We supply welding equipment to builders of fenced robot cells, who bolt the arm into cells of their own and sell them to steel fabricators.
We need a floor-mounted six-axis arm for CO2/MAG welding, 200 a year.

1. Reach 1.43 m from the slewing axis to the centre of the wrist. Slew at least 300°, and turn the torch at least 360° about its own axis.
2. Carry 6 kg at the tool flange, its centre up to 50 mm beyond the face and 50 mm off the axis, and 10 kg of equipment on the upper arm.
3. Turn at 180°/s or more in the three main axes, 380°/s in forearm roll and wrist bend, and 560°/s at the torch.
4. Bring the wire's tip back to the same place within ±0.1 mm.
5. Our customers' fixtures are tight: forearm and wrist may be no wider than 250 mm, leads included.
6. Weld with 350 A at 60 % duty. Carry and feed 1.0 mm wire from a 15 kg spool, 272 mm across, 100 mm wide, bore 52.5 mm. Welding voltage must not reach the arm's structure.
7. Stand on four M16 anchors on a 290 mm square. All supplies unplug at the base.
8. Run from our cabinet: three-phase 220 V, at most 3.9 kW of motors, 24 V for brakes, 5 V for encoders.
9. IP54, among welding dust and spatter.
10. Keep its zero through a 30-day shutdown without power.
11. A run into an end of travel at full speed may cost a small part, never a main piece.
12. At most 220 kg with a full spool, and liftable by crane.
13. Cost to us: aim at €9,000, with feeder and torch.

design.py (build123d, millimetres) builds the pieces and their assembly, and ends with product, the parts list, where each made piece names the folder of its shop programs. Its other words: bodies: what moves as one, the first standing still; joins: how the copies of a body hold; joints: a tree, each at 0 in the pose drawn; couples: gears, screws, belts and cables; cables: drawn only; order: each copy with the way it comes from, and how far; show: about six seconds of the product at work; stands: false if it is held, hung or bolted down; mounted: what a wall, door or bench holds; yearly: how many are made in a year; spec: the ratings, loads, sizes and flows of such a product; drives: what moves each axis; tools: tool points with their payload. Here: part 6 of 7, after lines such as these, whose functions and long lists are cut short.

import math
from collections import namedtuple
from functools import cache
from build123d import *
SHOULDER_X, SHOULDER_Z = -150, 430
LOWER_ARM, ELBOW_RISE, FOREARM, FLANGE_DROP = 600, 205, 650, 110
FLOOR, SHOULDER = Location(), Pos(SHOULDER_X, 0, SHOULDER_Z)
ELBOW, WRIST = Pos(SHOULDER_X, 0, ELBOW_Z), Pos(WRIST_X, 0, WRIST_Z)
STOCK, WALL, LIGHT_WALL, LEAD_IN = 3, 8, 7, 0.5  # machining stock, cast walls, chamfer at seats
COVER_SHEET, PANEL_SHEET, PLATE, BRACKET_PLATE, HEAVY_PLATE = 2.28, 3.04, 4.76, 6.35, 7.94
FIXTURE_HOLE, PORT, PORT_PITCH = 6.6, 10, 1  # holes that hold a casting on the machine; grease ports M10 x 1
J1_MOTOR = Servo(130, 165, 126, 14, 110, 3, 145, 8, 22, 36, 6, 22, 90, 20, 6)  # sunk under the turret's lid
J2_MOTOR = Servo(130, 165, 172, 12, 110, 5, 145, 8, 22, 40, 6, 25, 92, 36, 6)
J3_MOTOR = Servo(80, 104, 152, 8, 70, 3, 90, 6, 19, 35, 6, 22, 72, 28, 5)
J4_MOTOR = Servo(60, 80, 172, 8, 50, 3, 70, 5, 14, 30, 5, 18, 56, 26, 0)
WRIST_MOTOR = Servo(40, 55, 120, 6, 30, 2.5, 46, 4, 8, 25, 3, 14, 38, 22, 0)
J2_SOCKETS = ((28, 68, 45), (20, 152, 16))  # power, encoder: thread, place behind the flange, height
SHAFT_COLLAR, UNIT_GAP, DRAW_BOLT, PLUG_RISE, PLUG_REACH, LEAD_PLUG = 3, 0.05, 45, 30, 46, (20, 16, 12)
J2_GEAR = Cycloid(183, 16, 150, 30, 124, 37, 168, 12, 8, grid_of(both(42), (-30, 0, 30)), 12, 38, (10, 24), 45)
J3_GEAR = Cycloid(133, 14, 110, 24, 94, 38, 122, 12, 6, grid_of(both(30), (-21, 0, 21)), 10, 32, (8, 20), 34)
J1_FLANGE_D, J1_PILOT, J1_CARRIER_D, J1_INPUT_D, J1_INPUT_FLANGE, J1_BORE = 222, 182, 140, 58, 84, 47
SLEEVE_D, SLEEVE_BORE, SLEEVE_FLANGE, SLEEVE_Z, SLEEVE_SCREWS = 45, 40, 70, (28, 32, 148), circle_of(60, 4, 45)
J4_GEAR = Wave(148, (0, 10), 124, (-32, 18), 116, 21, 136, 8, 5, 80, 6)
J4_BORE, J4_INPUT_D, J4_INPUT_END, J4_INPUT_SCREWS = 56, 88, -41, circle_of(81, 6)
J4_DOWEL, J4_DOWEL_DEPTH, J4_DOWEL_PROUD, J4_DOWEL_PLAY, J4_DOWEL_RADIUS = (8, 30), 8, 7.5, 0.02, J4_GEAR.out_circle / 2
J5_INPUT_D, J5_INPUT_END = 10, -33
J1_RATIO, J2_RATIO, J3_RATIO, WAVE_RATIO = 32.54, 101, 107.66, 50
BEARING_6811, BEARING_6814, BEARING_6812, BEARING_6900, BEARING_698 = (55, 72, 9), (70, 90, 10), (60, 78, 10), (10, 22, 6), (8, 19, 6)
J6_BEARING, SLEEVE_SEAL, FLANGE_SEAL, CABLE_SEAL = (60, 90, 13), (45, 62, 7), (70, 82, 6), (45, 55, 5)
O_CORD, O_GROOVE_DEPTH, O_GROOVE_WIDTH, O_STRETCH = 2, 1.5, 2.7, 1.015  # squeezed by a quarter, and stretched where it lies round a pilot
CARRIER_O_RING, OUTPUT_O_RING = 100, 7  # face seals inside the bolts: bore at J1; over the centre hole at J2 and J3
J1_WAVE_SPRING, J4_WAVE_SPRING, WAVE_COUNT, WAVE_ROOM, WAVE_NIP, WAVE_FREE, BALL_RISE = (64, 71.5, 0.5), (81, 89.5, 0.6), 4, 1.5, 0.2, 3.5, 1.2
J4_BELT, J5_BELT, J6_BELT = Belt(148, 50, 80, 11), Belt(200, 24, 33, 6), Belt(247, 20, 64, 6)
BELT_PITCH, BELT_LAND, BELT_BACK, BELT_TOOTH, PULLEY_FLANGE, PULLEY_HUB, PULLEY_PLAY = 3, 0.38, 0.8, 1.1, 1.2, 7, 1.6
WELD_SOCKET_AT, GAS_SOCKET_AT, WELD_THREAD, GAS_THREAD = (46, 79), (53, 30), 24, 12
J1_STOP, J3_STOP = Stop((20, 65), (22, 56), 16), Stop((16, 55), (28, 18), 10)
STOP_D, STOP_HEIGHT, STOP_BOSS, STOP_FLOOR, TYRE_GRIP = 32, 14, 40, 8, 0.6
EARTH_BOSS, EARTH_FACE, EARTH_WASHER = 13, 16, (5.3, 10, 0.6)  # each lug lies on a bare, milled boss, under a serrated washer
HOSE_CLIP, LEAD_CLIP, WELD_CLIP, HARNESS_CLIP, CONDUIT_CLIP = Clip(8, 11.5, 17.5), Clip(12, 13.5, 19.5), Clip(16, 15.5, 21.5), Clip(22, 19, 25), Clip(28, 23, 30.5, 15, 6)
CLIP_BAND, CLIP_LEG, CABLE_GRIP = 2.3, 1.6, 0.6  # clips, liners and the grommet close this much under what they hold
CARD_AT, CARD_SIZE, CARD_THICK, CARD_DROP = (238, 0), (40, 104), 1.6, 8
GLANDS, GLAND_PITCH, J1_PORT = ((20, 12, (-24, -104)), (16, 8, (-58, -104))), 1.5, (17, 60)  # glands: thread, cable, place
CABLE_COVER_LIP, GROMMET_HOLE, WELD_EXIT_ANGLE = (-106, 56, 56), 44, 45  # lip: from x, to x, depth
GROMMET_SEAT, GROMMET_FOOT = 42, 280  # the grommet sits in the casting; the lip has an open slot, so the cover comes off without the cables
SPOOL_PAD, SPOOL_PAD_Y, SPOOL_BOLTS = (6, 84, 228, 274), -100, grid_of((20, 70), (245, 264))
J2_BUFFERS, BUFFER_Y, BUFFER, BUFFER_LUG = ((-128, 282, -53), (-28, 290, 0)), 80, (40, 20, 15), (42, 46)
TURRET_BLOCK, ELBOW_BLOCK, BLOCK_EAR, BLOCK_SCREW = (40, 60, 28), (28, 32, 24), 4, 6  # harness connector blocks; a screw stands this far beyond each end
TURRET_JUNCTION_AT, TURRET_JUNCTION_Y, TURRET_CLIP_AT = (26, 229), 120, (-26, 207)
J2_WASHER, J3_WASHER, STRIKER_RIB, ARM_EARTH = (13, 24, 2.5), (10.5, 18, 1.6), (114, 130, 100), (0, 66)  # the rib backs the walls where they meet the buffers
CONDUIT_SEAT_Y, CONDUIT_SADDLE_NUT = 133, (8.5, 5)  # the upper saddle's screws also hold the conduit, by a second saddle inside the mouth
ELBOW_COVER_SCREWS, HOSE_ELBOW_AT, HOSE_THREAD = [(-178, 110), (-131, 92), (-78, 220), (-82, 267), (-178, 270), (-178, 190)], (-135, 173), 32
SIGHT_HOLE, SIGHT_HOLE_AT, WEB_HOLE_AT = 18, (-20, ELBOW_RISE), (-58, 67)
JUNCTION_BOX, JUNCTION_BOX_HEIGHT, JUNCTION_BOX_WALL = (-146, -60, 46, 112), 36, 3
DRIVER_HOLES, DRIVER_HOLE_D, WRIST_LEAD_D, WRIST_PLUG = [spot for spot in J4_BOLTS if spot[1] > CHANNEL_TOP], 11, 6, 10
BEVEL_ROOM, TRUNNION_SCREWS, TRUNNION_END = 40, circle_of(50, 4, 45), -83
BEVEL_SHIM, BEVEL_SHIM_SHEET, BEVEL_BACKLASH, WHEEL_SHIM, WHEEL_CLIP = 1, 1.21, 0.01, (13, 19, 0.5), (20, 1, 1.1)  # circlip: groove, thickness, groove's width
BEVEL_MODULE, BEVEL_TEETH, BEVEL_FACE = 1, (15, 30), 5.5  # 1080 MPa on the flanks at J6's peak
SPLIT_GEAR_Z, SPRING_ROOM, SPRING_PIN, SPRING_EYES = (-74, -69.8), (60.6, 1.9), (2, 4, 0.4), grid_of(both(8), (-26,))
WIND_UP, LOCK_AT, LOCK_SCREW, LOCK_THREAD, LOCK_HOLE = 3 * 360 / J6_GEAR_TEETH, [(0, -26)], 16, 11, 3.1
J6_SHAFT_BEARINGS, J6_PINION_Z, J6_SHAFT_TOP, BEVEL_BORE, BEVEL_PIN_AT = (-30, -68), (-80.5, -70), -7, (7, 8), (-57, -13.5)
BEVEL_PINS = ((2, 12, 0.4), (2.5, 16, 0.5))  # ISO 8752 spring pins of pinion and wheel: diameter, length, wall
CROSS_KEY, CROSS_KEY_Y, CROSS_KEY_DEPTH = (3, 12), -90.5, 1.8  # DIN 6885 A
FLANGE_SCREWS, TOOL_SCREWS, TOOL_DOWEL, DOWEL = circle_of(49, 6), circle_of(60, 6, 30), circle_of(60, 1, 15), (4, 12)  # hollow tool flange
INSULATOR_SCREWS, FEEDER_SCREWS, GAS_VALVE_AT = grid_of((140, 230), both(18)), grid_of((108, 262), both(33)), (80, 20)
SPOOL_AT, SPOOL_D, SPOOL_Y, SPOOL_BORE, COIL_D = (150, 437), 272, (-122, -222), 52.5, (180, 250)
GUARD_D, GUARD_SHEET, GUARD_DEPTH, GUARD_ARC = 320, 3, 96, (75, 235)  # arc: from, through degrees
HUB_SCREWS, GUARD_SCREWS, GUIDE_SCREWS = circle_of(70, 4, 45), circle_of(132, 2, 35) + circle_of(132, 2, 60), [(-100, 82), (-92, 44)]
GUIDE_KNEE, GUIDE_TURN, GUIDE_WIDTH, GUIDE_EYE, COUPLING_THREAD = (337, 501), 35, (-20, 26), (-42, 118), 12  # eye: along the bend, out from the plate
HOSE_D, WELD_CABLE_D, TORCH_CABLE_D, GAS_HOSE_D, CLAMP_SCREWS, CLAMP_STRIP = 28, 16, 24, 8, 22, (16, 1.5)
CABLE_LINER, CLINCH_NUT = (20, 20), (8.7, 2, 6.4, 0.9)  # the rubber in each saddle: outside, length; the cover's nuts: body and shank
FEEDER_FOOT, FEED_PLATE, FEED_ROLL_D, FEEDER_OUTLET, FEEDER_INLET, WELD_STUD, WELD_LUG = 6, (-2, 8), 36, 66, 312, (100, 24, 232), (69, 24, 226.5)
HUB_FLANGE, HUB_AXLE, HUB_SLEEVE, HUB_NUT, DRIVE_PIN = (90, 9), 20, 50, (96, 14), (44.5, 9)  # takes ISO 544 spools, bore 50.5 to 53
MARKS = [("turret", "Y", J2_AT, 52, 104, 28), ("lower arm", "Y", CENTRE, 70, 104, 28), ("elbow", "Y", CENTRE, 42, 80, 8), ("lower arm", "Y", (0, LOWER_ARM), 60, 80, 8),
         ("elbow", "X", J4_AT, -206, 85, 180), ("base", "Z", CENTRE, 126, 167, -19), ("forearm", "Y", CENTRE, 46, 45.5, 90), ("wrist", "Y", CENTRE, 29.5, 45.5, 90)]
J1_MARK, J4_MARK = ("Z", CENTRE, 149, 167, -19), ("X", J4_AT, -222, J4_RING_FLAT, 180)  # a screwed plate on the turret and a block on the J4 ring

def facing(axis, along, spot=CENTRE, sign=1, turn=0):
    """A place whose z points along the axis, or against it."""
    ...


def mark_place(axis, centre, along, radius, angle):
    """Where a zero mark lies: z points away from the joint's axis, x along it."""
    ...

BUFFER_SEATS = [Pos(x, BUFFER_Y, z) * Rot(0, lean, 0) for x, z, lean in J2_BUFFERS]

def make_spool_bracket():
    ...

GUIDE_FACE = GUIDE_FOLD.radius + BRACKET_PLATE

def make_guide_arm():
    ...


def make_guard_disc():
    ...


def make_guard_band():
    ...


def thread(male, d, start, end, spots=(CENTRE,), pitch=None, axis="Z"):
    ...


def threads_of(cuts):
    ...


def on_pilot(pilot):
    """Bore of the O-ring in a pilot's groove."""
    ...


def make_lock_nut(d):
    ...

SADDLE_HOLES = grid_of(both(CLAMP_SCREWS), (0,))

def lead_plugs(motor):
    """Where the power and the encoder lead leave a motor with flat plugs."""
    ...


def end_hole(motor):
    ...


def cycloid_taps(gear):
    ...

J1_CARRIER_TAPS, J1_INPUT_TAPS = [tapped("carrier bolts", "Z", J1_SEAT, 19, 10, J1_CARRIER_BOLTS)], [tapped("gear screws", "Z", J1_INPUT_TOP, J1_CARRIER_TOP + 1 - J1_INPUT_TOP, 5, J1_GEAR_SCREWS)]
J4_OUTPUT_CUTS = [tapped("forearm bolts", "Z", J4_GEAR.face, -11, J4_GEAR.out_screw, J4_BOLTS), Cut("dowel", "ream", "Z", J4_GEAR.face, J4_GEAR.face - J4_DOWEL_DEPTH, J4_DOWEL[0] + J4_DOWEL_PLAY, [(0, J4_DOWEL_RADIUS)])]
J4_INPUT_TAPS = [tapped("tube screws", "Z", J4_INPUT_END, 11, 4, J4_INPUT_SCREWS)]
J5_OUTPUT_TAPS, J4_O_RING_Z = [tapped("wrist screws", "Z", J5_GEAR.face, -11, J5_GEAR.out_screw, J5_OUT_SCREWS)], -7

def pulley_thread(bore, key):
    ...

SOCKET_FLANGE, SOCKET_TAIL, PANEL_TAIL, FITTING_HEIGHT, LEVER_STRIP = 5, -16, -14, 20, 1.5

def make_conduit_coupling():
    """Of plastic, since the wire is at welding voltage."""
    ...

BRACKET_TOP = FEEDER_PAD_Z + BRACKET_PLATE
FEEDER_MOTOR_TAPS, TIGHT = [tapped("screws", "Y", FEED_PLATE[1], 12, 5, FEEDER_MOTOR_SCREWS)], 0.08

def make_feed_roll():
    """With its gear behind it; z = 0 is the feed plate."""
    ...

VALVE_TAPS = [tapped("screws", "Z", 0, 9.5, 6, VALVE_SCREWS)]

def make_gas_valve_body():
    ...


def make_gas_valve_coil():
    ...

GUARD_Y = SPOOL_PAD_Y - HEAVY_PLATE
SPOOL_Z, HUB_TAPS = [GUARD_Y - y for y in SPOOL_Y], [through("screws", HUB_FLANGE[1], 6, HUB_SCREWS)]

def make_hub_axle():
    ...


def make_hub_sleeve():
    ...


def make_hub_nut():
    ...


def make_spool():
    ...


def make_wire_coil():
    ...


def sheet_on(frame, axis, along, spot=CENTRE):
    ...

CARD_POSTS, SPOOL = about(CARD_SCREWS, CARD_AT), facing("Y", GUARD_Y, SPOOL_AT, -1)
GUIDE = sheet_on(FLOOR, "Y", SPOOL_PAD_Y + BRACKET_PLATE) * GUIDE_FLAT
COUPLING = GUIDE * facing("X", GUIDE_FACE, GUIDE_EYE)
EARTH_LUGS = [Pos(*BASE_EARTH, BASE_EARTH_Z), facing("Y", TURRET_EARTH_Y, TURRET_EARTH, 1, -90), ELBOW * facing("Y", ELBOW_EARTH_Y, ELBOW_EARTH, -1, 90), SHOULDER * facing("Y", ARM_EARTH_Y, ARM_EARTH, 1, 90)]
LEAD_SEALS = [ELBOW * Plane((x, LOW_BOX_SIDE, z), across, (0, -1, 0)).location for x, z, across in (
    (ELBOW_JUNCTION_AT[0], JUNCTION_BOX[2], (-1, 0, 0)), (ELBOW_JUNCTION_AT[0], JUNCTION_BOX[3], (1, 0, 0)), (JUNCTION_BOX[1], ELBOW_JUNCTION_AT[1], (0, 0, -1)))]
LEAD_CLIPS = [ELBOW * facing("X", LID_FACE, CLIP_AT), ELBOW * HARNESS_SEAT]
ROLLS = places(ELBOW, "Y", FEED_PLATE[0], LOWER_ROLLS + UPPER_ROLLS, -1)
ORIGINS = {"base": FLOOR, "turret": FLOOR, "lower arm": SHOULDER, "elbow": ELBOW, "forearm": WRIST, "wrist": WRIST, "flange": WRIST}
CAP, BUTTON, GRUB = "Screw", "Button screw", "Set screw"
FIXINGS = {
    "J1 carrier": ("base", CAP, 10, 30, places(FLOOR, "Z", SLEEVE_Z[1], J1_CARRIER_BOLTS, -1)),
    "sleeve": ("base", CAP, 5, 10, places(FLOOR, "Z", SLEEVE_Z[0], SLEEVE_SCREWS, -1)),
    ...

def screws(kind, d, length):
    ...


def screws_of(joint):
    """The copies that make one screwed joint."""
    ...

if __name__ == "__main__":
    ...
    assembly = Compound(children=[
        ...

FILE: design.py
        *[place * make_feed_roll() for place in ROLLS],  # Feed roll
        ELBOW * Pos(*GAS_VALVE_AT, BRACKET_TOP) * make_gas_valve_body(),  # Gas valve body-1
        ELBOW * Pos(*GAS_VALVE_AT, BRACKET_TOP) * make_gas_valve_coil(),  # Gas valve coil-1
        sheet_on(FLOOR, "Y", SPOOL_PAD_Y) * make_spool_bracket(),  # Spool bracket-1
        GUIDE * make_guide_arm(),  # Guide arm-1
        COUPLING * make_conduit_coupling(),  # Conduit coupling-1
        GUIDE * facing("X", GUIDE_FACE - BRACKET_PLATE, GUIDE_EYE, -1) * make_lock_nut(COUPLING_THREAD),  # Lock nut M12-2
        sheet_on(FLOOR, "Y", GUARD_Y, SPOOL_AT) * make_guard_disc(),  # Guard disc-1
        SPOOL * Pos(0, 0, GUARD_SHEET) * Rot(0, 0, GUARD_ARC[0]) * make_guard_band(),  # Guard band-1
        SPOOL * make_hub_axle(),  # Spool hub axle-1
        SPOOL * make_hub_sleeve(),  # Spool hub sleeve-1
        SPOOL * make_hub_nut(),  # Spool nut-1
        SPOOL * make_spool(),  # Spool-1
        SPOOL * make_wire_coil(),  # Wire coil-1
        *screws(CAP, 3, 8),  # Screw M3x8
        *screws(CAP, 3, 25),  # Screw M3x25
        *screws(CAP, 4, 10),  # Screw M4x10
        *screws(CAP, 4, 12),  # Screw M4x12
        *screws(CAP, 4, 16),  # Screw M4x16
        *screws(CAP, 4, 20),  # Screw M4x20
        *screws(CAP, 4, 35),  # Screw M4x35
        *screws(CAP, 5, 10),  # Screw M5x10
        *screws(CAP, 5, 12),  # Screw M5x12
        *screws(CAP, 5, 14),  # Screw M5x14
        *screws(CAP, 5, 16),  # Screw M5x16
        *screws(CAP, 5, 20),  # Screw M5x20
        *screws(CAP, 5, DRAW_BOLT),  # Screw M5x45
        *screws(CAP, 6, 14),  # Screw M6x14
        *screws(CAP, 6, 16),  # Screw M6x16
        *screws(CAP, 6, 20),  # Screw M6x20
        *screws(CAP, 6, 25),  # Screw M6x25
        *screws(CAP, 6, 35),  # Screw M6x35
        *screws(CAP, 6, DRAW_BOLT),  # Screw M6x45
        *screws(CAP, 8, 20),  # Screw M8x20
        *screws(CAP, 8, 22),  # Screw M8x22
        *screws(CAP, 8, 25),  # Screw M8x25
        *screws(CAP, 8, 30),  # Screw M8x30
        *screws(CAP, 10, 30),  # Screw M10x30
        *screws(CAP, 10, 40),  # Screw M10x40
        *screws(CAP, 12, 30),  # Screw M12x30
        *screws(BUTTON, 3, 6),  # Button screw M3x6
        *screws(BUTTON, 4, 8),  # Button screw M4x8
        *screws(BUTTON, 4, 10),  # Button screw M4x10
        *screws(BUTTON, 5, 10),  # Button screw M5x10
        *screws(BUTTON, 6, 12),  # Button screw M6x12
        *screws(BUTTON, 6, 16),  # Button screw M6x16
        *screws(GRUB, 3, 4),  # Set screw M3x4
        *screws(GRUB, 3, LOCK_SCREW),  # Set screw M3x16
        *screws(GRUB, 4, 5),  # Set screw M4x5
    ])


# ================================================================ product
RED, BLACK = "#d81e14 paint", "#141414 paint"
# The foundry delivers lower arm, elbow housing, forearm and wrist housing solution-treated and aged to T6
STEEL, ALUMINIUM, CAST_ALUMINIUM, GEAR_STEEL = "mild steel S235", "aluminium 6061-T6", "aluminium A356", "case-hardening steel 16MnCr5"
MADE = {
    "Base": ("cast iron", BLACK), "Turret": ("ductile iron", RED), "Lower arm": (CAST_ALUMINIUM, RED), "Elbow housing": (CAST_ALUMINIUM, RED), "Forearm": (CAST_ALUMINIUM, RED), "Wrist housing": (CAST_ALUMINIUM, RED),
    "J5 belt cover": (CAST_ALUMINIUM, BLACK), "J6 belt cover": (CAST_ALUMINIUM, BLACK), "Cable sleeve": ("steel C45", "steel"), "Centre gear": (GEAR_STEEL, "steel"), "J1 pinion": (GEAR_STEEL, "steel"),
    "J4 ring": (ALUMINIUM, "black anodised"), "J4 drive tube": (ALUMINIUM, "aluminium"), "J4 liner": ("aluminium 6063-T6", "aluminium"), "Trunnion": ("steel C45", "steel"), "Cross shaft": ("steel C45", "steel"),
    "J6 pinion shaft": (GEAR_STEEL, "steel"), "Bearing spacer": ("free-cutting steel 11SMnPb30", "steel"), "J6 gear shaft": (GEAR_STEEL, "steel"), "J6 bearing ring": (ALUMINIUM, "black anodised"),
    "Tool flange": ("steel C45", "blackened steel"), "Torch adapter": ("phenolic laminate", "black plastic"), "Feeder insulator": ("phenolic laminate", "black plastic"),
    "Connector plate": (STEEL, BLACK), "Box lid": (STEEL, BLACK), "Turret lid": (STEEL, RED), "Cable cover": (STEEL, BLACK), "Elbow cover": (STEEL, BLACK), "J4 belt lid": (STEEL, RED),
    "Pinion washer": ("steel C45", "steel"), "J4 motor plate": (STEEL, "blackened steel"), "Wrist motor plate": (STEEL, "blackened steel"), "Feeder bracket": (STEEL, BLACK), "Spool bracket": (STEEL, BLACK), "Guide arm": (STEEL, BLACK),
    "Guard disc": ("acrylic", "clear"), "Guard band": ("acrylic", "clear"), "Zero mark": (STEEL, "blackened steel"), "Junction cover": ("PA12", "black plastic"), "Battery card": ("FR4", "green"),
    "Zero plate": (STEEL, "zinc steel"), "Zero block": (STEEL, "blackened steel"), "Liner bush": ("acetal (POM)", "black plastic"), "Support housing": ("steel C45", "steel"), "Bevel shim": (STEEL, "steel"),
    "J6 split gear": (GEAR_STEEL, "steel"), "Sleeve liner": ("acetal (POM)", "black plastic")}


def bought(name, material, finish, grams, threads=()):
    return {"bought": name, "material": material, "finish": finish, "grams": grams, **({"threads": list(threads)} if threads else {})}


def unit(name, material, finish, parts):
    """The parts of one bought unit: grams, or grams and threads."""
    return {part: bought(name, material, finish, *(size if isinstance(size, tuple) else (size,))) for part, size in parts.items()}


def servo(label, motor, rating, grams, sockets=((), ())):
    name = f"AC servo motor {motor.frame} frame, 200 V, {rating}, with 24 V spring brake, 17-bit absolute encoder and shaft seal{', O-ring groove in the flange' * bool(motor.end_thread)}"
    return {f"{label} stator": bought(name, "aluminium and iron", BLACK, round(0.56 * grams), sockets[0]), f"{label} rotor": bought(name, "steel", "steel", round(0.24 * grams), threads_of(end_hole(motor))),
            f"{label} brake": bought(name, "steel", BLACK, round(0.15 * grams)), f"{label} encoder": bought(name, "plastic", "black plastic", round(0.05 * grams), sockets[1])}


def two_rings(label, name, grams=None):
    return {f"{label} {ring}": bought(name, "bearing steel", "ground steel", grams[k]) if grams else {"bought": name} for k, ring in enumerate(("inner", "outer"))}


def thin_bearing(size, play="normal"):
    return "thin section bearing {} x {} x {}, radial, sealed, {} clearance".format(*size, play)


def wave_spring(size, newtons, grams):
    return {**bought("wave spring washer {1} x {0} x {2}, ".format(*size) + f"{WAVE_COUNT} waves, free height {WAVE_FREE}, {newtons} N at {WAVE_ROOM}", "spring steel", "oiled spring steel", grams), "flexible": True}


def p_clip(size, grams):
    return bought(f"rubber-lined steel cable clip for a {size.d} mm bundle, M{size.thread}", "zinc steel", "zinc steel", grams)


def stop_tyre(stop, grams):
    return rubber(f"urethane sleeve {stop.pin[0] - TYRE_GRIP} x {STOP_D} x {STOP_HEIGHT}, 90 Shore A", grams)


def shaft_seal(size, grams):
    return bought("rotary shaft seal {} x {} x {}, type A, nbr".format(*size), "rubber", "black rubber", grams)

def o_ring(bore):
    return {"bought": f"ORING {bore:g}x{O_CORD}"}


def pilot_o_ring(pilot):
    return o_ring(round(on_pilot(pilot) / O_STRETCH))


def dowel(size):
    return {"bought": "ISO2338 {}x{}".format(*size)}


def washer(standard, size, grams):
    return bought("hardened washer {}, {} x {} x {}, 300 HV".format(standard, *size), "steel C45", "blackened steel", grams)


def rubber(name, grams):
    return bought(name, "rubber", "black rubber", grams)


def pulley(belt, teeth, bore, key, grams):
    return bought(f"timing pulley HTD 3M, {teeth} teeth, {belt.width} mm belt, bore {bore}", "aluminium 6061", "aluminium", grams, () if key is None else pulley_thread(bore, key))


def timing_belt(belt, grams):
    return {**bought(f"timing belt round-tooth {BELT_PITCH} mm, {belt.width} wide, endless, {belt.teeth * BELT_PITCH} long, {belt.teeth} teeth", "rubber", "black rubber", grams), "flexible": True}


def bevel(teeth, bore, grams):
    return bought(f"bevel gear module {BEVEL_MODULE}, {teeth} teeth, ratio 2, bore {bore}, with pin hole, case-hardened and lapped", GEAR_STEEL, "blackened steel", grams)


def spring_pin(d, length, _):
    return {**bought(f"slotted spring pin ISO 8752 {d} x {length}, heavy duty", "spring steel", "oiled spring steel", round(0.0037 * d * d * length, 2)), "flexible": True}


def lock_nut(d, pitch, grams):
    return bought(f"lock nut M{d} x {pitch}", "brass", "nickel-plated", grams, thread(False, d, 0, 5, pitch=pitch))


def gland(d, grams):
    return bought(f"brass cable gland M{d} x {GLAND_PITCH}, IP68", "brass", "nickel-plated", grams, thread(True, d, 0, -WALL, pitch=GLAND_PITCH))


FEEDER, TORCH_NAME, HUB = "four-roll robot wire feeder, 24 V 100 W printed motor, 1.5 to 22 m/min, 0.8 to 1.2 mm wire", "air-cooled through-arm MAG torch, 350 A, 30 degree neck, with collision sensor", f"spool hub {HUB_SLEEVE} mm with friction brake"
WIRE, VALVE = "welding wire ER70S-6, 1.0 mm, 15 kg on a spool D270", "gas solenoid valve 2/2, 24 V DC 6 W, closed at rest"
SOCKET_THREADS = [thread(True, d, J2_MOTOR.frame / 2 + height, J2_MOTOR.frame / 2 + height - 11, [(0, -back)], 1.5, "Y") for d, back, height in J2_SOCKETS]
BOUGHT = {
    **servo("J1 motor", J1_MOTOR, "0.85 kW, 4 N m at 2000 rpm, 3500 rpm at most", 6500), **servo("J2 motor", J2_MOTOR, "1.68 kW, 8 N m at 2000 rpm, 3500 rpm at most", 9500, SOCKET_THREADS), **servo("J3 motor", J3_MOTOR, "0.75 kW, 2.39 N m at 3000 rpm, 6000 rpm at most", 3400),
    **servo("J4 motor", J4_MOTOR, "0.4 kW, 1.27 N m at 3000 rpm, 6000 rpm at most", 1900), **servo("Wrist motor", WRIST_MOTOR, "0.1 kW, 0.32 N m at 3000 rpm, 6000 rpm at most", 700),
    **unit(f"hollow cycloidal reducer size 50C, ratio {J1_RATIO}, 490 N m, with main bearings and oil seal", "alloy steel", "steel",
           {"J1 reducer case": 5900, "J1 reducer carrier": (8100, threads_of(J1_CARRIER_TAPS)), "J1 reducer input": (600, threads_of(J1_INPUT_TAPS))}),
    **unit(f"cycloidal reducer size 60N, ratio {J2_RATIO}, 600 N m, with main bearings, oil seal and input gear", "alloy steel", "steel",
           {"J2 reducer case": 3400, "J2 reducer output": (5100, threads_of(cycloid_taps(J2_GEAR))), "J2 reducer input": 400}),
    **unit(f"cycloidal reducer size 25N, ratio {J3_RATIO}, 245 N m, with main bearings, oil seal and input gear", "alloy steel", "steel",
           {"J3 reducer case": 1250, "J3 reducer output": (2300, threads_of(cycloid_taps(J3_GEAR))), "J3 reducer input": 250}),
    **unit(f"sealed hollow strain wave reducer, bore {J4_BORE}, ratio {WAVE_RATIO}, 137 N m, with crossed roller bearing", "alloy steel", "steel",
           {"J4 reducer housing": 2500, "J4 reducer output": (1300, threads_of(J4_OUTPUT_CUTS)), "J4 reducer input": (1300, threads_of(J4_INPUT_TAPS))}),
    **unit(f"sealed strain wave reducer size 17 with input shaft, ratio {WAVE_RATIO}, 16 N m, with crossed roller bearing", "alloy steel", "steel",
           {"J5 reducer housing": 640, "J5 reducer output": (240, threads_of(J5_OUTPUT_TAPS)), "J5 reducer input": 30}),
    **two_rings("Centre gear bearing", thin_bearing(BEARING_6811, "C3"), (35, 48)), **two_rings("J4 tube bearing", thin_bearing(BEARING_6814, "C3"), (57, 77)), **two_rings("Support bearing", thin_bearing(BEARING_6812), (45, 58)),
    **two_rings("J6 bearing", "crossed roller bearing {} x {} x {}".format(*J6_BEARING), (127, 173)), **two_rings("Cross shaft bearing", "BEARING 6900"), **two_rings("Pinion shaft bearing", "BEARING 698"),
    "J1 wave spring": wave_spring(J1_WAVE_SPRING, 75, 3.1), "J4 wave spring": wave_spring(J4_WAVE_SPRING, 70, 5.4),
    "Wheel shim": bought("precision shim ring {} x {} x {}, picked in steps of 0.01".format(*WHEEL_SHIM), "spring steel", "bright steel", 0.6),
    "Wheel circlip": {**bought("bore circlip DIN 472 {} x {}, groove {} x {}".format(BEARING_698[1], WHEEL_CLIP[1], *WHEEL_CLIP[::2]), "spring steel", "oiled spring steel", 0.8), "flexible": True},
    "Sleeve seal": shaft_seal(SLEEVE_SEAL, 22), "Gear shaft seal": shaft_seal(CABLE_SEAL, 8), "Flange seal": shaft_seal(FLANGE_SEAL, 17),
    "Sealing cap": bought(f"end cap seal {BEVEL_ROOM} x 3.5, nbr on steel", "rubber", "black rubber", 7),
    "J1 O-ring": pilot_o_ring(J1_PILOT), "J2 case O-ring": pilot_o_ring(J2_GEAR.pilot), "J3 case O-ring": pilot_o_ring(J3_GEAR.pilot), "J4 O-ring": pilot_o_ring(J4_GEAR.body),
    "J1 carrier O-ring": o_ring(CARRIER_O_RING), "O-ring 45": o_ring(SLEEVE_D), "J3 output O-ring": o_ring(J3_GEAR.bore + OUTPUT_O_RING), "Motor O-ring": o_ring(J1_MOTOR.pilot + 2), "J3 motor O-ring": o_ring(J3_MOTOR.pilot + 2),
    "V-ring": bought("V-ring seal V-55 A, nbr", "rubber", "black rubber", 5),
    "J4 pulley": pulley(J4_BELT, J4_BELT.large, J4_BORE, None, 85), "J4 motor pulley": pulley(J4_BELT, J4_BELT.small, J4_MOTOR.shaft, J4_MOTOR.key, 72),
    "J5 pulley": pulley(J5_BELT, J5_BELT.large, J5_INPUT_D, WRIST_MOTOR.key, 26), "J5 motor pulley": pulley(J5_BELT, J5_BELT.small, WRIST_MOTOR.shaft, WRIST_MOTOR.key, 16),
    "J6 pulley": pulley(J6_BELT, J6_BELT.large, BEARING_6900[0], CROSS_KEY[0], 82), "J6 motor pulley": pulley(J6_BELT, J6_BELT.small, WRIST_MOTOR.shaft, WRIST_MOTOR.key, 13),
    "J4 belt": timing_belt(J4_BELT, 12), "J5 belt": timing_belt(J5_BELT, 9), "J6 belt": timing_belt(J6_BELT, 11),
    "Bevel pinion": bevel(BEVEL_TEETH[0], BEVEL_BORE[0], 8), "Bevel wheel": bevel(BEVEL_TEETH[1], BEVEL_BORE[1], 33), "Pinion pin": spring_pin(*BEVEL_PINS[0]), "Wheel pin": spring_pin(*BEVEL_PINS[1]),
    "Parallel key": bought("parallel key DIN6885 A {0} x {0} x {1}, steel C45".format(*CROSS_KEY), "steel C45", "bright steel", 0.8),
    "Grease plug": bought("hexagon socket pipe plug DIN 906, M10 x 1 taper, with thread sealant", STEEL, "zinc steel", 3.9, [{**thread(True, PORT, 0, -8, pitch=PORT_PITCH)[0], "taper": "1:16"}]),
    "Stop core": dowel(J1_STOP.pin), "Stop tyre": stop_tyre(J1_STOP, 8), "J3 stop core": dowel(J3_STOP.pin), "J3 stop tyre": stop_tyre(J3_STOP, 10),
    "Buffer": bought("urethane buffer {} x {}, 90 Shore A, on a steel plate with stud M8 x {}".format(*BUFFER), "rubber", "black rubber", 45, thread(True, 8, 0, -BUFFER[2])),
    "Washer M12": washer("ISO 7089", J2_WASHER, 6.3), "Washer M10": washer("ISO 7092", J3_WASHER, 2.1), "Nut M5": {"bought": "CLINCH M5"},
    "Serrated washer": bought("serrated lock washer DIN 6798 A, {} x {} x {}".format(*EARTH_WASHER), "spring steel", "zinc steel", 0.25),  # its teeth aren't drawn
    "Earth lug": bought("bare ring terminal 4 mm2, M5", "copper, tinned", "tin", 1.5),
    "P-clip": p_clip(LEAD_CLIP, 7.2), "Harness clip": p_clip(HARNESS_CLIP, 10.5), "Welding cable clip": p_clip(WELD_CLIP, 8.5), "Hose clip": p_clip(HOSE_CLIP, 5.8), "Conduit clip": p_clip(CONDUIT_CLIP, 16),
    "Lead bush": rubber(f"split rubber cable entry for a 56 x 18 hole, two {WRIST_LEAD_D} mm cables", 8), "Oval grommet": rubber(f"oval blind rubber grommet for a 56 x 24 hole, {WALL} mm wall, pierced for a {WELD_CABLE_D} mm cable", 13),
    "Lead seal": rubber("split rubber cable entry 26 x 22, 3 mm wall, for 8 and 6 mm cables", 5), "Rear lead seal": rubber("split rubber cable entry 26 x 22, 3 mm wall, for three 6 mm cables and one of 4 mm", 5),
    "Dowel": dowel(DOWEL), "J2 dowel": dowel(J2_GEAR.dowel), "J3 dowel": dowel(J3_GEAR.dowel), "J4 dowel": dowel(J4_DOWEL), "Gear pin": spring_pin(*SPRING_PIN),
    "Fixture plug": rubber(f"rubber hole plug {FIXTURE_HOLE} mm", 0.4), "Hole plug": rubber(f"rubber hole plug {DRIVER_HOLE_D} mm", 1), "Sight plug": rubber(f"rubber hole plug {SIGHT_HOLE} mm", 2.7), "Screw cap": bought("insulating cap for an M4 counterbore", "PA6", "black plastic", 0.23),
    "Gear circlip": {**bought("shaft circlip DIN 471 45 x 1.75, groove 42.5 x 1.85", "spring steel", "oiled spring steel", 7.2), "flexible": True},
    "Gear spring": {**bought("C spring 48 x 1.75 with two eyes, as DIN 471", "spring steel", "oiled spring steel", 7.9), "flexible": True},
    "Standoff": bought(f"male-female hexagon standoff M3 x {CARD_DROP} + 3, 5.5 across flats, brass", "brass", "brass", 1.6, thread(True, 3, 0, -PANEL_SHEET) + thread(False, 3, CARD_DROP, 2)),
    "Multipole socket": bought("heavy-duty bulkhead socket size 10 B with two end levers, 42 contacts, 250 V 10 A", "aluminium", "dark grey paint", 190),
    "Encoder socket": bought("heavy-duty bulkhead socket size 6 B with one side lever, 24 contacts, 250 V 10 A", "aluminium", "dark grey paint", 150),
    "Welding socket": bought("welding panel socket 50-70, 400 A, insulated", "brass", "black plastic", 70, thread(True, WELD_THREAD, 0, PANEL_TAIL, pitch=1.5)),
    "Gas coupling": bought("bulkhead gas quick coupling for 8 mm hose", "brass", "brass", 45, thread(True, GAS_THREAD, 0, PANEL_TAIL, pitch=1)),
    "Lock nut M24": lock_nut(WELD_THREAD, 1.5, 14), "Lock nut M12": lock_nut(GAS_THREAD, 1, 7), "Lock nut M32": lock_nut(HOSE_THREAD, 1.5, 18), "Gland M20": gland(GLANDS[0][0], 50), "Gland M16": gland(GLANDS[1][0], 33),
    "J2 power plug": bought("angled circular plug, 6 contacts, 500 V 25 A", "aluminium", "dark grey paint", 95, thread(False, J2_SOCKETS[0][0], -10, 0, pitch=1.5)),
    "J2 encoder plug": bought("angled circular plug, 7 contacts, shielded", "zinc", "nickel-plated", 50, thread(False, J2_SOCKETS[1][0], -10, 0, pitch=1.5)),
    "Turret connector block": bought("harness connector block, keyed plugs, 60 contacts, 250 V 25 A", "PA6", "black plastic", 110),
    "Elbow connector block": bought("harness connector block, keyed plugs, 48 contacts, 250 V 13 A", "PA6", "black plastic", 45),
    "Grommet": rubber(f"split rubber grommet for a {GROMMET_HOLE} mm slot, 2.3 mm panel, with a {GROMMET_SEAT} mm spigot, for {HOSE_D}, {GAS_HOSE_D} and 3 mm", 21),
    "Conduit fitting": bought(f"straight swivel fitting for {HOSE_D} mm conduit, M{HOSE_THREAD} x 1.5, IP66", "PA6", "black plastic", 30, thread(True, HOSE_THREAD, 0, PANEL_TAIL, pitch=1.5)),
    "Saddle clamp": bought(f"two-hole saddle clamp {CABLE_LINER[0]} mm", STEEL, "zinc steel", 16), "Cable liner": rubber("split rubber sleeve {} x {} for a {} mm cable".format(*CABLE_LINER, WELD_CABLE_D), 3),
    "Conduit saddle": bought(f"two-hole saddle clamp {HOSE_D} mm with M5 weld nuts", STEEL, "zinc steel", 22, thread(False, 5, 0, CONDUIT_SADDLE_NUT[1], SADDLE_HOLES)),
    "Conduit coupling": bought("insulating wire conduit coupling M12 x 1, with ceramic eye", "POM", "black plastic", 11, thread(True, COUPLING_THREAD, 0, PANEL_TAIL, pitch=1)),
    "Torch mount": bought(TORCH_NAME, "aluminium", "#34363a paint", 1100), "Torch nut": bought(TORCH_NAME, "brass", "brass", 130), "Torch neck": bought(TORCH_NAME, "copper", "black plastic", 190),
    "Tip holder": bought(TORCH_NAME, "brass", "brass", 60), "Gas nozzle": bought(TORCH_NAME, "copper", "nickel-plated", 55),
    "Feeder frame": bought(FEEDER, "aluminium", "aluminium", 1350), "Feeder motor": bought(FEEDER, "steel", "zinc steel", 2300, threads_of(FEEDER_MOTOR_TAPS)), "Feeder outlet": bought(FEEDER, "brass", "brass", 560),
    "Feeder inlet": bought(FEEDER, "PA6", "black plastic", 15), "Feed roll": bought(FEEDER, "steel", "steel", 105),
    "Gas valve body": bought(VALVE, "brass", "brass", 110, threads_of(VALVE_TAPS)), "Gas valve coil": bought(VALVE, "copper", "black plastic", 75),
    "Spool hub axle": bought(HUB, "steel", "zinc steel", 620, thread(False, 6, 0, HUB_FLANGE[1], HUB_SCREWS)),
    "Spool hub sleeve": bought(HUB, "PA6", "black plastic", 260, thread(True, HUB_SLEEVE, SPOOL_Z[1], SPOOL_Z[1] + HUB_NUT[1], pitch=3)),
    "Spool nut": bought(f"spool retaining nut M{HUB_SLEEVE} x 3", "PA6", "black plastic", 70, thread(False, HUB_SLEEVE, SPOOL_Z[1], SPOOL_Z[1] + HUB_NUT[1], pitch=3)),
    "Spool": bought(WIRE, "PS", "#2c2f33 plastic", 700), "Wire coil": bought(WIRE, "steel", "copper", 15000),
    **{f"{kind} M{d}x{length}": {"bought": f"{ {CAP: 'ISO4762', BUTTON: 'ISO7380', GRUB: 'ISO4026'}[kind]} M{d}x{length}"} for _, kind, d, length, _ in FIXINGS.values()}}


def copies(*names):
    """A name alone is the first copy of that piece."""
    return [name if name[0] == "@" or name.rpartition("-")[2].isdigit() else f"{name}-1" for name in names]


def numbered(name, *numbers):
    return [f"{name}-{k}" for k in numbers]


def servo_case(label, k=1):
    return [f"{label} {part}-{k}" for part in ("stator", "brake", "encoder")]


def whole_servo(label, k=1):
    return [*servo_case(label, k), f"{label} rotor-{k}"]


def rings(label, k=1):
    return f"{label} inner-{k}", f"{label} outer-{k}"


def earth(k):
    return f"Earth lug-{k}", f"Serrated washer-{k}"


def marks_on(link):
    return [f"Zero mark-{k + 1}" for k, mark in enumerate(MARKS) if mark[0] == link]


J2_WASHERS, J3_WASHERS, SCREW_CAPS = [numbered(name, *range(1, len(spots) + 1)) for name, spots in (("Washer M12", J2_GEAR.rows), ("Washer M10", J3_GEAR.rows), ("Screw cap", TOOL_SCREWS))]
JUNCTION_SEALS, J1_STOP_PARTS, J3_STOP_PARTS = ("Lead seal-1", "Lead seal-2", "Rear lead seal"), ("Stop core", "Stop tyre"), ("J3 stop core", "J3 stop tyre")
BASE_PLUGS, TURRET_PLUGS = numbered("Fixture plug", 1, 2, 3, 4), numbered("Fixture plug", 5, 6)
CASTINGS = {"base": "Base", "turret": "Turret", "lower arm": "Lower arm", "elbow": "Elbow housing", "forearm": "Forearm", "wrist": "Wrist housing"}
TORCH_PARTS = "Torch mount", "Torch nut", "Torch neck", "Tip holder", "Gas nozzle"
FEEDER_PARTS = "Feeder frame", "Feeder motor", "Feeder outlet", "Feeder inlet"
ROLL_BODIES = {f"feed roll {k}": [f"Feed roll-{k}"] for k in (1, 2, 3, 4)}
BODIES = {
    "base": ["Base", "J1 reducer carrier"],
    "turret": ["Turret", "J1 reducer case", "J1 O-ring", "Centre gear bearing outer", "J1 wave spring", "Sleeve seal", *servo_case("J1 motor"), "Turret connector block", "Turret lid", "Cable cover", "Grommet", "Gland M20", "Gland M16",
               *earth(2), "Harness clip-2", "Conduit clip", "Cable liner-1", *TURRET_PLUGS, "Oval grommet", *numbered("Nut M5", 1, 2), *numbered("Motor O-ring", 1, 2), "Lock nut M12-2",
               "J2 reducer case", "J2 case O-ring", *servo_case("J2 motor"), "J2 power plug", "J2 encoder plug", "Saddle clamp-1", *numbered("Buffer", 1, 2), *numbered("Grease plug", 2, 3), *marks_on("turret"), "Zero plate",
               "Spool bracket", "Guide arm", "Conduit coupling", "Guard disc", "Guard band", "Spool hub axle"],
    "lower arm": ["Lower arm", "J2 reducer output", "O-ring 45-2", "J2 dowel", *J2_WASHERS, "J3 reducer output", "J3 output O-ring", "J3 dowel", *J3_WASHERS,
                  *numbered("Saddle clamp", 2, 3), *numbered("Cable liner", 2, 3), "Conduit saddle", *J3_STOP_PARTS, *earth(4), *numbered("Grease plug", 4, 5), *marks_on("lower arm")],
    "elbow": ["Elbow housing", "J3 reducer case", "J3 case O-ring", *servo_case("J3 motor"), "J3 motor O-ring", "J4 reducer housing", "J4 O-ring", "J4 tube bearing outer", "J4 wave spring", "J4 belt", "J4 motor plate", *servo_case("J4 motor"), "J4 belt lid",
              "Liner bush", "Sight plug", *numbered("P-clip", 1, 2), "Welding cable clip-2", "Hose clip", *earth(3), "Elbow cover", "Conduit fitting", "Lock nut M32", "Elbow connector block", "Junction cover", *JUNCTION_SEALS, "Grease plug-6", *marks_on("elbow"),
              "Feeder bracket", "Feeder insulator", *FEEDER_PARTS, "Gas valve body", "Gas valve coil"],
    "forearm": ["Forearm", "J4 reducer output", "J4 dowel", "J4 ring", "J4 liner", "V-ring", *numbered("Hole plug", 1, 2), "Lead bush", *servo_case("Wrist motor"), *servo_case("Wrist motor", 2), *numbered("Wrist motor plate", 1, 2),
                "J5 belt", "J6 belt", "J5 belt cover", "J6 belt cover", "J5 reducer housing", "Support bearing outer", "Support housing", "Zero block", *marks_on("forearm")],
    "wrist": ["Wrist housing", "J5 reducer output", "Sealing cap", "Trunnion", "Support bearing inner", *numbered("Cross shaft bearing outer", 1, 2), *numbered("Pinion shaft bearing outer", 1, 2),
              "Gear shaft seal", "J6 bearing outer", "J6 bearing ring", "Flange seal", "Bevel shim", *numbered("Wheel shim", 1, 2), "Wheel circlip", *numbered("Grease plug", 7, 8), *marks_on("wrist")],
    "flange": ["Tool flange", "J6 gear shaft", "J6 split gear", *numbered("Gear pin", 1, 2), "Gear spring", "Gear circlip", "J6 bearing inner", *numbered("Dowel", 1, 2), "Torch adapter", *SCREW_CAPS, *TORCH_PARTS],
    "J1 centre gear": ["Centre gear", "J1 reducer input", "Centre gear bearing inner"], "J1 rotor": ["J1 motor rotor", "J1 pinion", "Pinion washer"],
    "J2 rotor": ["J2 motor rotor", "J2 reducer input"], "J3 rotor": ["J3 motor rotor", "J3 reducer input"],
    "J4 tube": ["J4 drive tube", "J4 reducer input", "J4 tube bearing inner", "J4 pulley"], "J4 rotor": ["J4 motor rotor", "J4 motor pulley"],
    "J5 input": ["J5 reducer input", "J5 pulley"], "J5 rotor": ["Wrist motor rotor-1", "J5 motor pulley"],
    "J6 pinion shaft": ["J6 pinion shaft", "Bevel wheel", "Wheel pin", "Bearing spacer", *numbered("Pinion shaft bearing inner", 1, 2)],
    "cross shaft": ["Cross shaft", "Bevel pinion", "Pinion pin", "Parallel key", "J6 pulley", *numbered("Cross shaft bearing inner", 1, 2)], "J6 rotor": ["Wrist motor rotor-2", "J6 motor pulley"],
    "spool": ["Spool hub sleeve", "Spool nut", "Spool", "Wire coil"], **ROLL_BODIES}
PRESSED = [("Sleeve seal", "Turret"), ("Centre gear bearing inner", "Centre gear"), ("J4 tube bearing inner", "J4 drive tube"), ("Gear shaft seal", "Wrist housing"), ("Flange seal", "J6 bearing ring"),
           ("Sealing cap", "Wrist housing"), ("Dowel", "Tool flange"), ("Pinion pin", "Cross shaft"), ("Wheel pin", "J6 pinion shaft"), ("V-ring", "J4 liner"),
           *[(plug, "Forearm") for plug in ("Hole plug-1", "Hole plug-2", "Lead bush")], ("Sight plug", "Elbow housing"), ("Grommet", "Turret"), *[(seal, "Junction cover") for seal in JUNCTION_SEALS],
           ("Stop core", "Base"), ("J3 stop core", "Lower arm"), J1_STOP_PARTS, J3_STOP_PARTS, *[(f"{joint} dowel", f"{joint} reducer output") for joint in ("J2", "J3")], ("J4 dowel", "J4 ring"),
           *[(plug, "Base") for plug in BASE_PLUGS], *[(plug, "Turret") for plug in TURRET_PLUGS], ("Sleeve liner", "Cable sleeve"), *[(nut, "Cable cover") for nut in numbered("Nut M5", 1, 2)],
           ("Gear pin-1", "J6 gear shaft"), ("Gear pin-2", "J6 split gear"), *[(part, "Torch adapter") for part in ("Dowel-2", *SCREW_CAPS)],
           *[(part, FEEDER_PARTS[0]) for part in FEEDER_PARTS[2:]]]  # the feeder's maker clamps its guide tubes by screws
# Bearing rings that don't slide and the pinned bevel gears are bedded in a retaining compound that lets go when it is warmed; the set screws have thread-locker; the guard's band is solvent-welded
GLUED = [("Support bearing inner", "Trunnion"), ("Bevel pinion", "Cross shaft"), ("Bevel wheel", "J6 pinion shaft"), ("Pinion shaft bearing outer-2", "Wrist housing"),
         *[pair for k in (1, 2) for pair in ((f"Cross shaft bearing outer-{k}", "Trunnion"), (f"Cross shaft bearing inner-{k}", "Cross shaft"))],
         *[(*screws_of(joint), joint) for joint, fixing in FIXINGS.items() if fixing[1] == GRUB],
         ("J4 liner", "J4 ring"), ("Guard band", "Guard disc"), ("Zero block", "J4 ring"), *[(mark, casting) for link, casting in CASTINGS.items() for mark in marks_on(link)]]

UP, DOWN, REAR, FRONT, FAR, NEAR = [Vector(way) for way in ((0, 0, 1), (0, 0, -1), (1, 0, 0), (-1, 0, 0), (0, 1, 0), (0, -1, 0))]


def hinge(name, on, moves, place, axis=None, **more):
    return {"name": name, "type": "hinge", "on": on, "moves": moves, "at": place.position, "axis": axis or Plane(place).z_dir, **more}


def spindle(body, on, place):
    return hinge(body, on, body, place)


def couple(follows, drive, between, **more):
    return {"follows": follows, "drive": drive, "between": copies(*between), **more}


def drive(joint, label, rated, peak, speed, k=1, **more):
    return {"joint": joint, "by": [f"{label} stator-{k}", f"{label} rotor-{k}"], "rated": rated, "peak": peak, "speed": speed, "brake": True, **more}


def put(way, travel, *names):
    return {"put": copies(*names), "from": way, "travel": travel}


def lead_in(path, *names):
    return {"put": copies(*names), "path": path}


def fasten(joint, travel=None, then=()):
    """Screws go in along their own axes; then: the way on, from where they are clear of their holes."""
    _, _, _, length, spots = FIXINGS[joint]
    way = Plane(spots[0]).z_dir
    return lead_in([way * (travel or length + 2), *then], *screws_of(joint)) if then else put(way, travel or length + 60, *screws_of(joint))


def earthed(k, joint, travel):
    way = Plane(EARTH_LUGS[k - 1]).z_dir
    return *[put(way, travel, part) for part in earth(k)], fasten(joint, travel)


def stop_fitted(way, stop, parts):
    return [put(way, stop.pin[1], part) for part in parts]


def saddled(k):
    return put(FAR, 40, f"Cable liner-{k}"), put(FAR, 40, f"Saddle clamp-{k}")


def group(name, first, *steps):
    return {"group": name, "steps": [{"put": copies(*first)}, *steps]}


def wrist_motor(joint, k, way):
    return group(f"{joint} motor", whole_servo("Wrist motor", k), put(way, 40, f"Wrist motor plate-{k}"), fasten(f"{joint} motor", 130), put(way, 30, f"{joint} motor pulley"), fasten(f"{joint} motor pulley"))


# Lids, covers and the J6 bearing ring go on with liquid flange sealant, and so does the base's milled foot on its floor plate; it isn't drawn
# Harness, conduit, welding cable and hose are laid as their clips are fitted; the split grommet closes round them, and the cable cover slides into it last.
# Each belt goes on while its motor is slid in; the plate is screwed down with the belt taut.
ORDER = [
    {"put": ["Base-1"]}, *earthed(1, "base earth", 160), put(DOWN, 60, "Harness clip-1", "Welding cable clip-1"), fasten("base clips"), put(FRONT, 30, "Grease plug-1"),
    put(UP, 110, *BASE_PLUGS), *stop_fitted(UP, J1_STOP, J1_STOP_PARTS),
    group("box lid", ["Box lid"], put(DOWN, 20, *numbered("Standoff", 1, 2, 3, 4)), put(DOWN, 20, "Battery card"), fasten("battery card")), put(UP, 50, "@box lid"), fasten("box lid"),
    group("J1 reducer", ("J1 reducer case", "J1 reducer carrier", "J1 reducer input"), put(UP, 30, "J1 O-ring"), put(DOWN, 20, "J1 carrier O-ring"),
          put(UP, 30, "Centre gear"), fasten("centre gear"), put(UP, 30, *rings("Centre gear bearing"))),
    group("turret", ["Turret"], put(UP, 130, *TURRET_PLUGS), put(DOWN, 80, "Sleeve seal"), put(DOWN, 80, "J1 wave spring"), put(DOWN, 100, "@J1 reducer"), fasten("J1 case")),
    group("sleeve", ["Cable sleeve"], put(UP, 130, "Sleeve liner")),
    put(UP, 150, "@turret"), fasten("J1 carrier"), put(DOWN, 50, "O-ring 45-1"), put(DOWN, 160, "@sleeve"), fasten("sleeve"), put(UP, 160, "Grease plug-2"),
    put(FAR, 60, "Harness clip-2", "Turret connector block"), fasten("turret clip"), fasten("turret block"), put(FAR, 60, "Conduit clip"), fasten("conduit clip"), put(UP, 30, "Grommet"),
    *earthed(2, "turret earth", 60), put(FAR, 20, "Oval grommet"),
    group("J1 motor", whole_servo("J1 motor"), put(DOWN, 50, "Motor O-ring-1"), put(DOWN, 50, "J1 pinion"), put(DOWN, 20, "Pinion washer"), fasten("J1 pinion")), put(UP, 220, "@J1 motor"), fasten("J1 motor", 160),
    group("J2 reducer", ("J2 reducer case", "J2 reducer output", "J2 reducer input"), put(NEAR, 50, "J2 case O-ring"), put(FAR, 20, "O-ring 45-2"), put(FAR, 30, "J2 dowel")), put(FAR, 200, "@J2 reducer"), fasten("J2 case"),
    group("J2 motor", whole_servo("J2 motor"), put(FAR, 50, "Motor O-ring-2")), put(NEAR, 100, "@J2 motor"), fasten("J2 motor", 200), fasten("J2 input", 120), put(NEAR, 200, "Grease plug-3"), put(UP, 40, "J2 power plug", "J2 encoder plug"),
    *[put(Plane(seat).z_dir, 25, f"Buffer-{k + 1}") for k, seat in enumerate(BUFFER_SEATS)],
    group("lower arm", ["Lower arm"], *stop_fitted(NEAR, J3_STOP, J3_STOP_PARTS), put(FAR, 80, *numbered("Grease plug", 4, 5))), put(FAR, 150, "@lower arm"), put(FAR, 90, *J2_WASHERS), fasten("J2 output"), *earthed(4, "arm earth", 90),
    group("J3 reducer", ("J3 reducer case", "J3 reducer output", "J3 reducer input"), put(NEAR, 70, "J3 case O-ring"), put(FAR, 20, "J3 output O-ring"), put(FAR, 30, "J3 dowel")),
    group("J4 reducer", ("J4 reducer housing", "J4 reducer output", "J4 reducer input"), put(REAR, 50, "J4 O-ring"), put(REAR, 20, "J4 drive tube"), fasten("J4 tube", 140)),
    group("J4 motor", whole_servo("J4 motor"), put(REAR, 40, "J4 motor plate"), fasten("J4 motor", 190), put(REAR, 30, "J4 motor pulley"), fasten("J4 motor pulley")),
    group("J3 motor", whole_servo("J3 motor"), put(FAR, 50, "J3 motor O-ring")),
    group("elbow", ["Elbow housing"], put(FAR, 150, "@J3 reducer"), fasten("J3 case"), put(NEAR, 100, "@J3 motor"), fasten("J3 motor", 180), fasten("J3 input", 120), put(NEAR, 180, "Grease plug-6"),
          put(FRONT, 220, "@J4 reducer"), fasten("J4 unit"), put(REAR, 60, "J4 wave spring"), put(REAR, 60, *rings("J4 tube bearing")), put(REAR, 50, "J4 pulley"), fasten("J4 pulley"),
          put(FRONT, 220, "@J4 motor"), put(REAR, 40, "J4 belt"), fasten("J4 plate", 200), put(NEAR, 20, "Sight plug")),
    put(NEAR, 150, "@elbow"), put(FAR, 60, *J3_WASHERS), fasten("J3 output"),
    group("J4 ring", ["J4 ring"], put(REAR, 30, "J4 dowel"), put(REAR, 30, "J4 liner")), group("forearm", ["Forearm"], put(REAR, 30, "@J4 ring"), fasten("J4 ring", 260)),
    put(FRONT, 260, "@forearm"), fasten("J4 output", 290, [UP * 180]), put(FRONT, 40, *numbered("Hole plug", 1, 2)), lead_in([FRONT * 45, UP * 15, FAR * 160], "Lead bush"),
    put(REAR, 30, "V-ring"), put(REAR, 20, "J4 belt lid"), fasten("J4 lid"), put(REAR, 20, "Liner bush"), fasten("liner bush"), put(REAR, 20, "P-clip"), fasten("lead clip"),
    put(FRONT, 140, "Wrist housing"),
    group("J5 reducer", ("J5 reducer housing", "J5 reducer output", "J5 reducer input"), put(FAR, 30, "J5 pulley"), fasten("J5 pulley")), put(FAR, 80, "@J5 reducer"), fasten("J5 unit"), fasten("J5 output", 150),
    group("J6 pinion", ["J6 pinion shaft"], put(UP, 70, *rings("Pinion shaft bearing", 2)), put(UP, 70, "Bearing spacer")),
    put(DOWN, 80, "Wheel shim-1"), put(DOWN, 80, *rings("Pinion shaft bearing")), put(DOWN, 80, "Wheel shim-2"), put(DOWN, 80, "Wheel circlip"), put(DOWN, 100, "@J6 pinion"),
    lead_in([UP * 17.5, NEAR * 90], "Bevel wheel"), put(NEAR, 90, "Wheel pin"), lead_in([FAR * 12, UP * 100], "Sealing cap"),
    group("cross shaft", ["Cross shaft"], put(FAR, 20, "Bevel pinion"), put(REAR, 20, "Pinion pin")),
    group("trunnion", ["Trunnion"], put(FAR, 30, *rings("Cross shaft bearing")), put(NEAR, 30, *rings("Cross shaft bearing", 2)), put(FAR, 60, "@cross shaft"), put(REAR, 40, "Parallel key"), put(FAR, 30, "Bevel shim")),
    put(NEAR, 70, "@trunnion"), fasten("trunnion"), put(NEAR, 50, *rings("Support bearing")), put(NEAR, 50, "Support housing"), fasten("support"), put(NEAR, 30, "J6 pulley"), fasten("J6 pulley", 34, [NEAR * 40]),
    group("split gear", ["J6 split gear"], put(UP, 10, "Gear pin-2")),
    group("J6 gear", ["J6 gear shaft"], put(UP, 25, "Gear pin-1"), put(UP, 25, "Gear spring"),
          {**put(UP, 25, "@split gear"), "turn": {"at": WRIST.position, "axis": UP, "angle": -WIND_UP}}, fasten("J6 gear shaft"), put(UP, 20, "Gear circlip")),
    put(DOWN, 40, "Gear shaft seal"), put(DOWN, 50, "@J6 gear"), put(DOWN, 30, *rings("J6 bearing")), put(DOWN, 30, "J6 bearing ring"), fasten("J6 ring"), put(DOWN, 20, "Flange seal"),
    group("tool flange", ["Tool flange"], put(DOWN, 20, "Dowel")), put(DOWN, 30, "@tool flange"), fasten("tool flange"), put(FRONT, 20, "Grease plug-7"), put(REAR, 20, "Grease plug-8"),
    wrist_motor("J5", 1, FAR), put(FAR, 160, "@J5 motor"), put(FAR, 20, "J5 belt"), fasten("J5 plate"), wrist_motor("J6", 2, NEAR), put(NEAR, 160, "@J6 motor"), put(NEAR, 20, "J6 belt"), fasten("J6 plate"),
    put(FAR, 40, "J5 belt cover"), fasten("J5 cover"), put(NEAR, 40, "J6 belt cover"), fasten("J6 cover"),
    put(NEAR, 60, "Elbow connector block"), fasten("elbow block"), *earthed(3, "elbow earth", 60),
    group("junction cover", ["Junction cover"], put(FAR, 30, *JUNCTION_SEALS)), put(NEAR, 80, "@junction cover"), fasten("junction cover"),
    lead_in([Plane(LEAD_CLIPS[1]).z_dir * 2, FAR * 70], "P-clip-2"), fasten("elbow clip"), put(REAR, 30, "Welding cable clip-2", "Hose clip"), fasten("dress clips"),
    group("elbow cover", ["Elbow cover"], put(FAR, 30, "Conduit fitting"), put(NEAR, 30, "Lock nut M32")), put(FAR, 60, "@elbow cover"), fasten("elbow cover"),
    put(UP, 60, "Gland M20", "Gland M16"), put(UP, 300, "Turret lid"), fasten("turret lid"),
    group("cable cover", ["Cable cover"], put(NEAR, 15, *numbered("Nut M5", 1, 2))), put(FAR, 80, "@cable cover"), fasten("cable cover"),
    *saddled(1), fasten("turret clamp"), *saddled(2), fasten("lower clamp"), *saddled(3), put(UP, 150, "Conduit saddle"), fasten("upper clamps"),
    group("connector plate", ["Connector plate"], put(REAR, 40, "Multipole socket", "Encoder socket", "Welding socket", "Gas coupling"), fasten("sockets"), put(FRONT, 30, "Lock nut M24", "Lock nut M12")),
    put(REAR, 50, "@connector plate"), fasten("connector plate"),
    *[put(Plane(mark_place(*mark[1:])).z_dir, 30, f"Zero mark-{k + 1}") for k, mark in enumerate(MARKS)],
    put(Plane(mark_place(*J1_MARK)).z_dir, 30, "Zero plate"), fasten("zero plate"), put(FAR, 30, "Zero block"),
    group("feeder", ["Feeder bracket"], put(UP, 20, "Feeder insulator"), fasten("insulator"), put(UP, 20, "Gas valve body", "Gas valve coil"), fasten("gas valve"),
          lead_in([UP * 2, REAR * 250], *FEEDER_PARTS, *numbered("Feed roll", 1, 2, 3, 4)), fasten("feeder motor"), fasten("feeder", 20, [FAR * 150])),
    lead_in([UP * 15, REAR * 120], "@feeder"), fasten("feeder bracket", 220),
    group("guard", ["Guard disc"], put(NEAR, 20, "Guard band")),

    group("spool holder", ["Spool bracket"], put(FAR, 120, "Guide arm"), fasten("guide arm"), put(Plane(COUPLING).z_dir, 30, "Conduit coupling"), put(-Plane(COUPLING).z_dir, 20, "Lock nut M12-2"),
          put(NEAR, 20, "@guard"), fasten("guard"), put(NEAR, 120, "Spool hub axle", "Spool hub sleeve"), fasten("spool hub")),
    put(NEAR, 150, "@spool holder"), fasten("spool bracket"), put(NEAR, 140, "Spool", "Wire coil"), put(NEAR, 40, "Spool nut"),
    put(DOWN, 30, "Torch adapter"), fasten("adapter"), put(DOWN, 20, "Dowel-2", *SCREW_CAPS), put(DOWN, 30, *TORCH_PARTS), fasten("torch", 120)]


def torch_over(x, y, z, twist):
    """Joint values that hold the wrist centre at a point, with the torch plumb."""
    out, up, fore = math.hypot(x, y) + SHOULDER_X, z - SHOULDER_Z, math.hypot(FOREARM, ELBOW_RISE)
    span, j1 = math.hypot(out, up), math.degrees(math.atan2(-y, -x))
    j2 = math.degrees(math.atan2(out, up) - math.acos((LOWER_ARM ** 2 + span ** 2 - fore ** 2) / (2 * LOWER_ARM * span)))
    j3 = math.degrees(math.acos((LOWER_ARM ** 2 + fore ** 2 - span ** 2) / (2 * LOWER_ARM * fore)) - math.atan2(ELBOW_RISE, FOREARM)) - 90
    return {name: round(value, 1) for name, value in (("J1", j1), ("J2", j2), ("J3", j3), ("J4", 0), ("J5", j2 - j3), ("J6", twist - j1))}


def wire_fed(length):
    """The turns of the spool and the feed rolls."""
    roll = round(math.degrees(length / (FEED_ROLL_D / 2)))
    return {"spool": round(math.degrees(length / (COIL_D[1] / 2))), **{body: side * roll for body, side in zip(ROLL_BODIES, (1, 1, -1, -1))}}


SEAM_X, SEAM_Y, SEAM_Z, WIRE_STEP = -950, (-300, -150, 0, 150, 300), 800, 60
SHOW = [{"move": torch_over(SEAM_X, SEAM_Y[0], SEAM_Z + 120, -90), "seconds": 1}, {"move": torch_over(SEAM_X, SEAM_Y[0], SEAM_Z, -90), "seconds": 0.4},
        *[{"move": {**torch_over(SEAM_X, y, SEAM_Z, -90), **wire_fed(k * WIRE_STEP)}, "seconds": 0.45, "steady": True} for k, y in enumerate(SEAM_Y[1:], 1)],
        {"move": {**torch_over(SEAM_X, SEAM_Y[-1], SEAM_Z + 250, 120), "J4": 45, "J5": 60}, "seconds": 1},
        {"move": {**torch_over(SEAM_X, SEAM_Y[0], SEAM_Z + 250, 120), "J4": -45, "J5": 60}, "seconds": 1}, {"move": {f"J{k}": 0 for k in range(1, 7)}, "seconds": 1}]


def cable(d, *way, finish="black rubber"):
    """way: a body's name, then its points (x, y, z) or (x, y, z, heading) about that body's origin, then the next body."""
    stops, body = [], None
    for item in way:
        if isinstance(item, str):
            body = item
        else:
            stops.append((body, ORIGINS[body].position + Vector(*item[:3]), item[3] if len(item) > 3 else None))
    heading = lambda k: stops[k][2] or (stops[k][1] - stops[k - 1][1]).normalized() + (stops[k + 1][1] - stops[k][1]).normalized()
    return {"d": d, "finish": finish, "through": [[body, spot, Vector(heading(k)).normalized()] for k, (body, spot, _) in enumerate(stops)]}


def into_plug(place, link, motor, k):
    return *((place * Pos(lead_plugs(motor)[k])).position - ORIGINS[link].position), -Plane(place).y_dir


def up_the_sleeve(x, y, d, splay):
    """From under the base's floor up through the J1 reducer; splay: the side that it comes from, in degrees."""
    low, side = d / 2 + 1, REAR.rotate(Axis.Z, splay)
    return (*(Vector(x, y, low) + side * 3.1 * d), -side), (x, y, low + 3.1 * d, UP), (x, y, SLEEVE_Z[2], UP)


def in_clip(place, clip, link, way, side=0):
    """side: its place across the clip, where two share it."""
    return *((place * Pos(0, 0, clip.d / 2 + CLIP_BAND)).position + Vector(0, side, 0) - ORIGINS[link].position), way


def at_block(out, up):
    """A plug on the front of the turret's block."""
    return BLOCK_X - TURRET_BLOCK[0] / 2, TURRET_JUNCTION_Y + out, BLOCK_Z + up, FRONT


def out_of_seal(k, lead):
    """From the elbow's connector block through its hole in a seal of the junction cover."""
    _, across, high = lead
    inside = (JUNCTION_BOX[3] - JUNCTION_BOX[2] - ELBOW_BLOCK[1]) / 2 if k < 2 else JUNCTION_BOX[1] - JUNCTION_X - ELBOW_BLOCK[0] / 2
    return [(*((LEAD_SEALS[k] * Pos(across, y, high)).position - ELBOW.position), Plane(LEAD_SEALS[k]).y_dir) for y in (-inside, 3)]
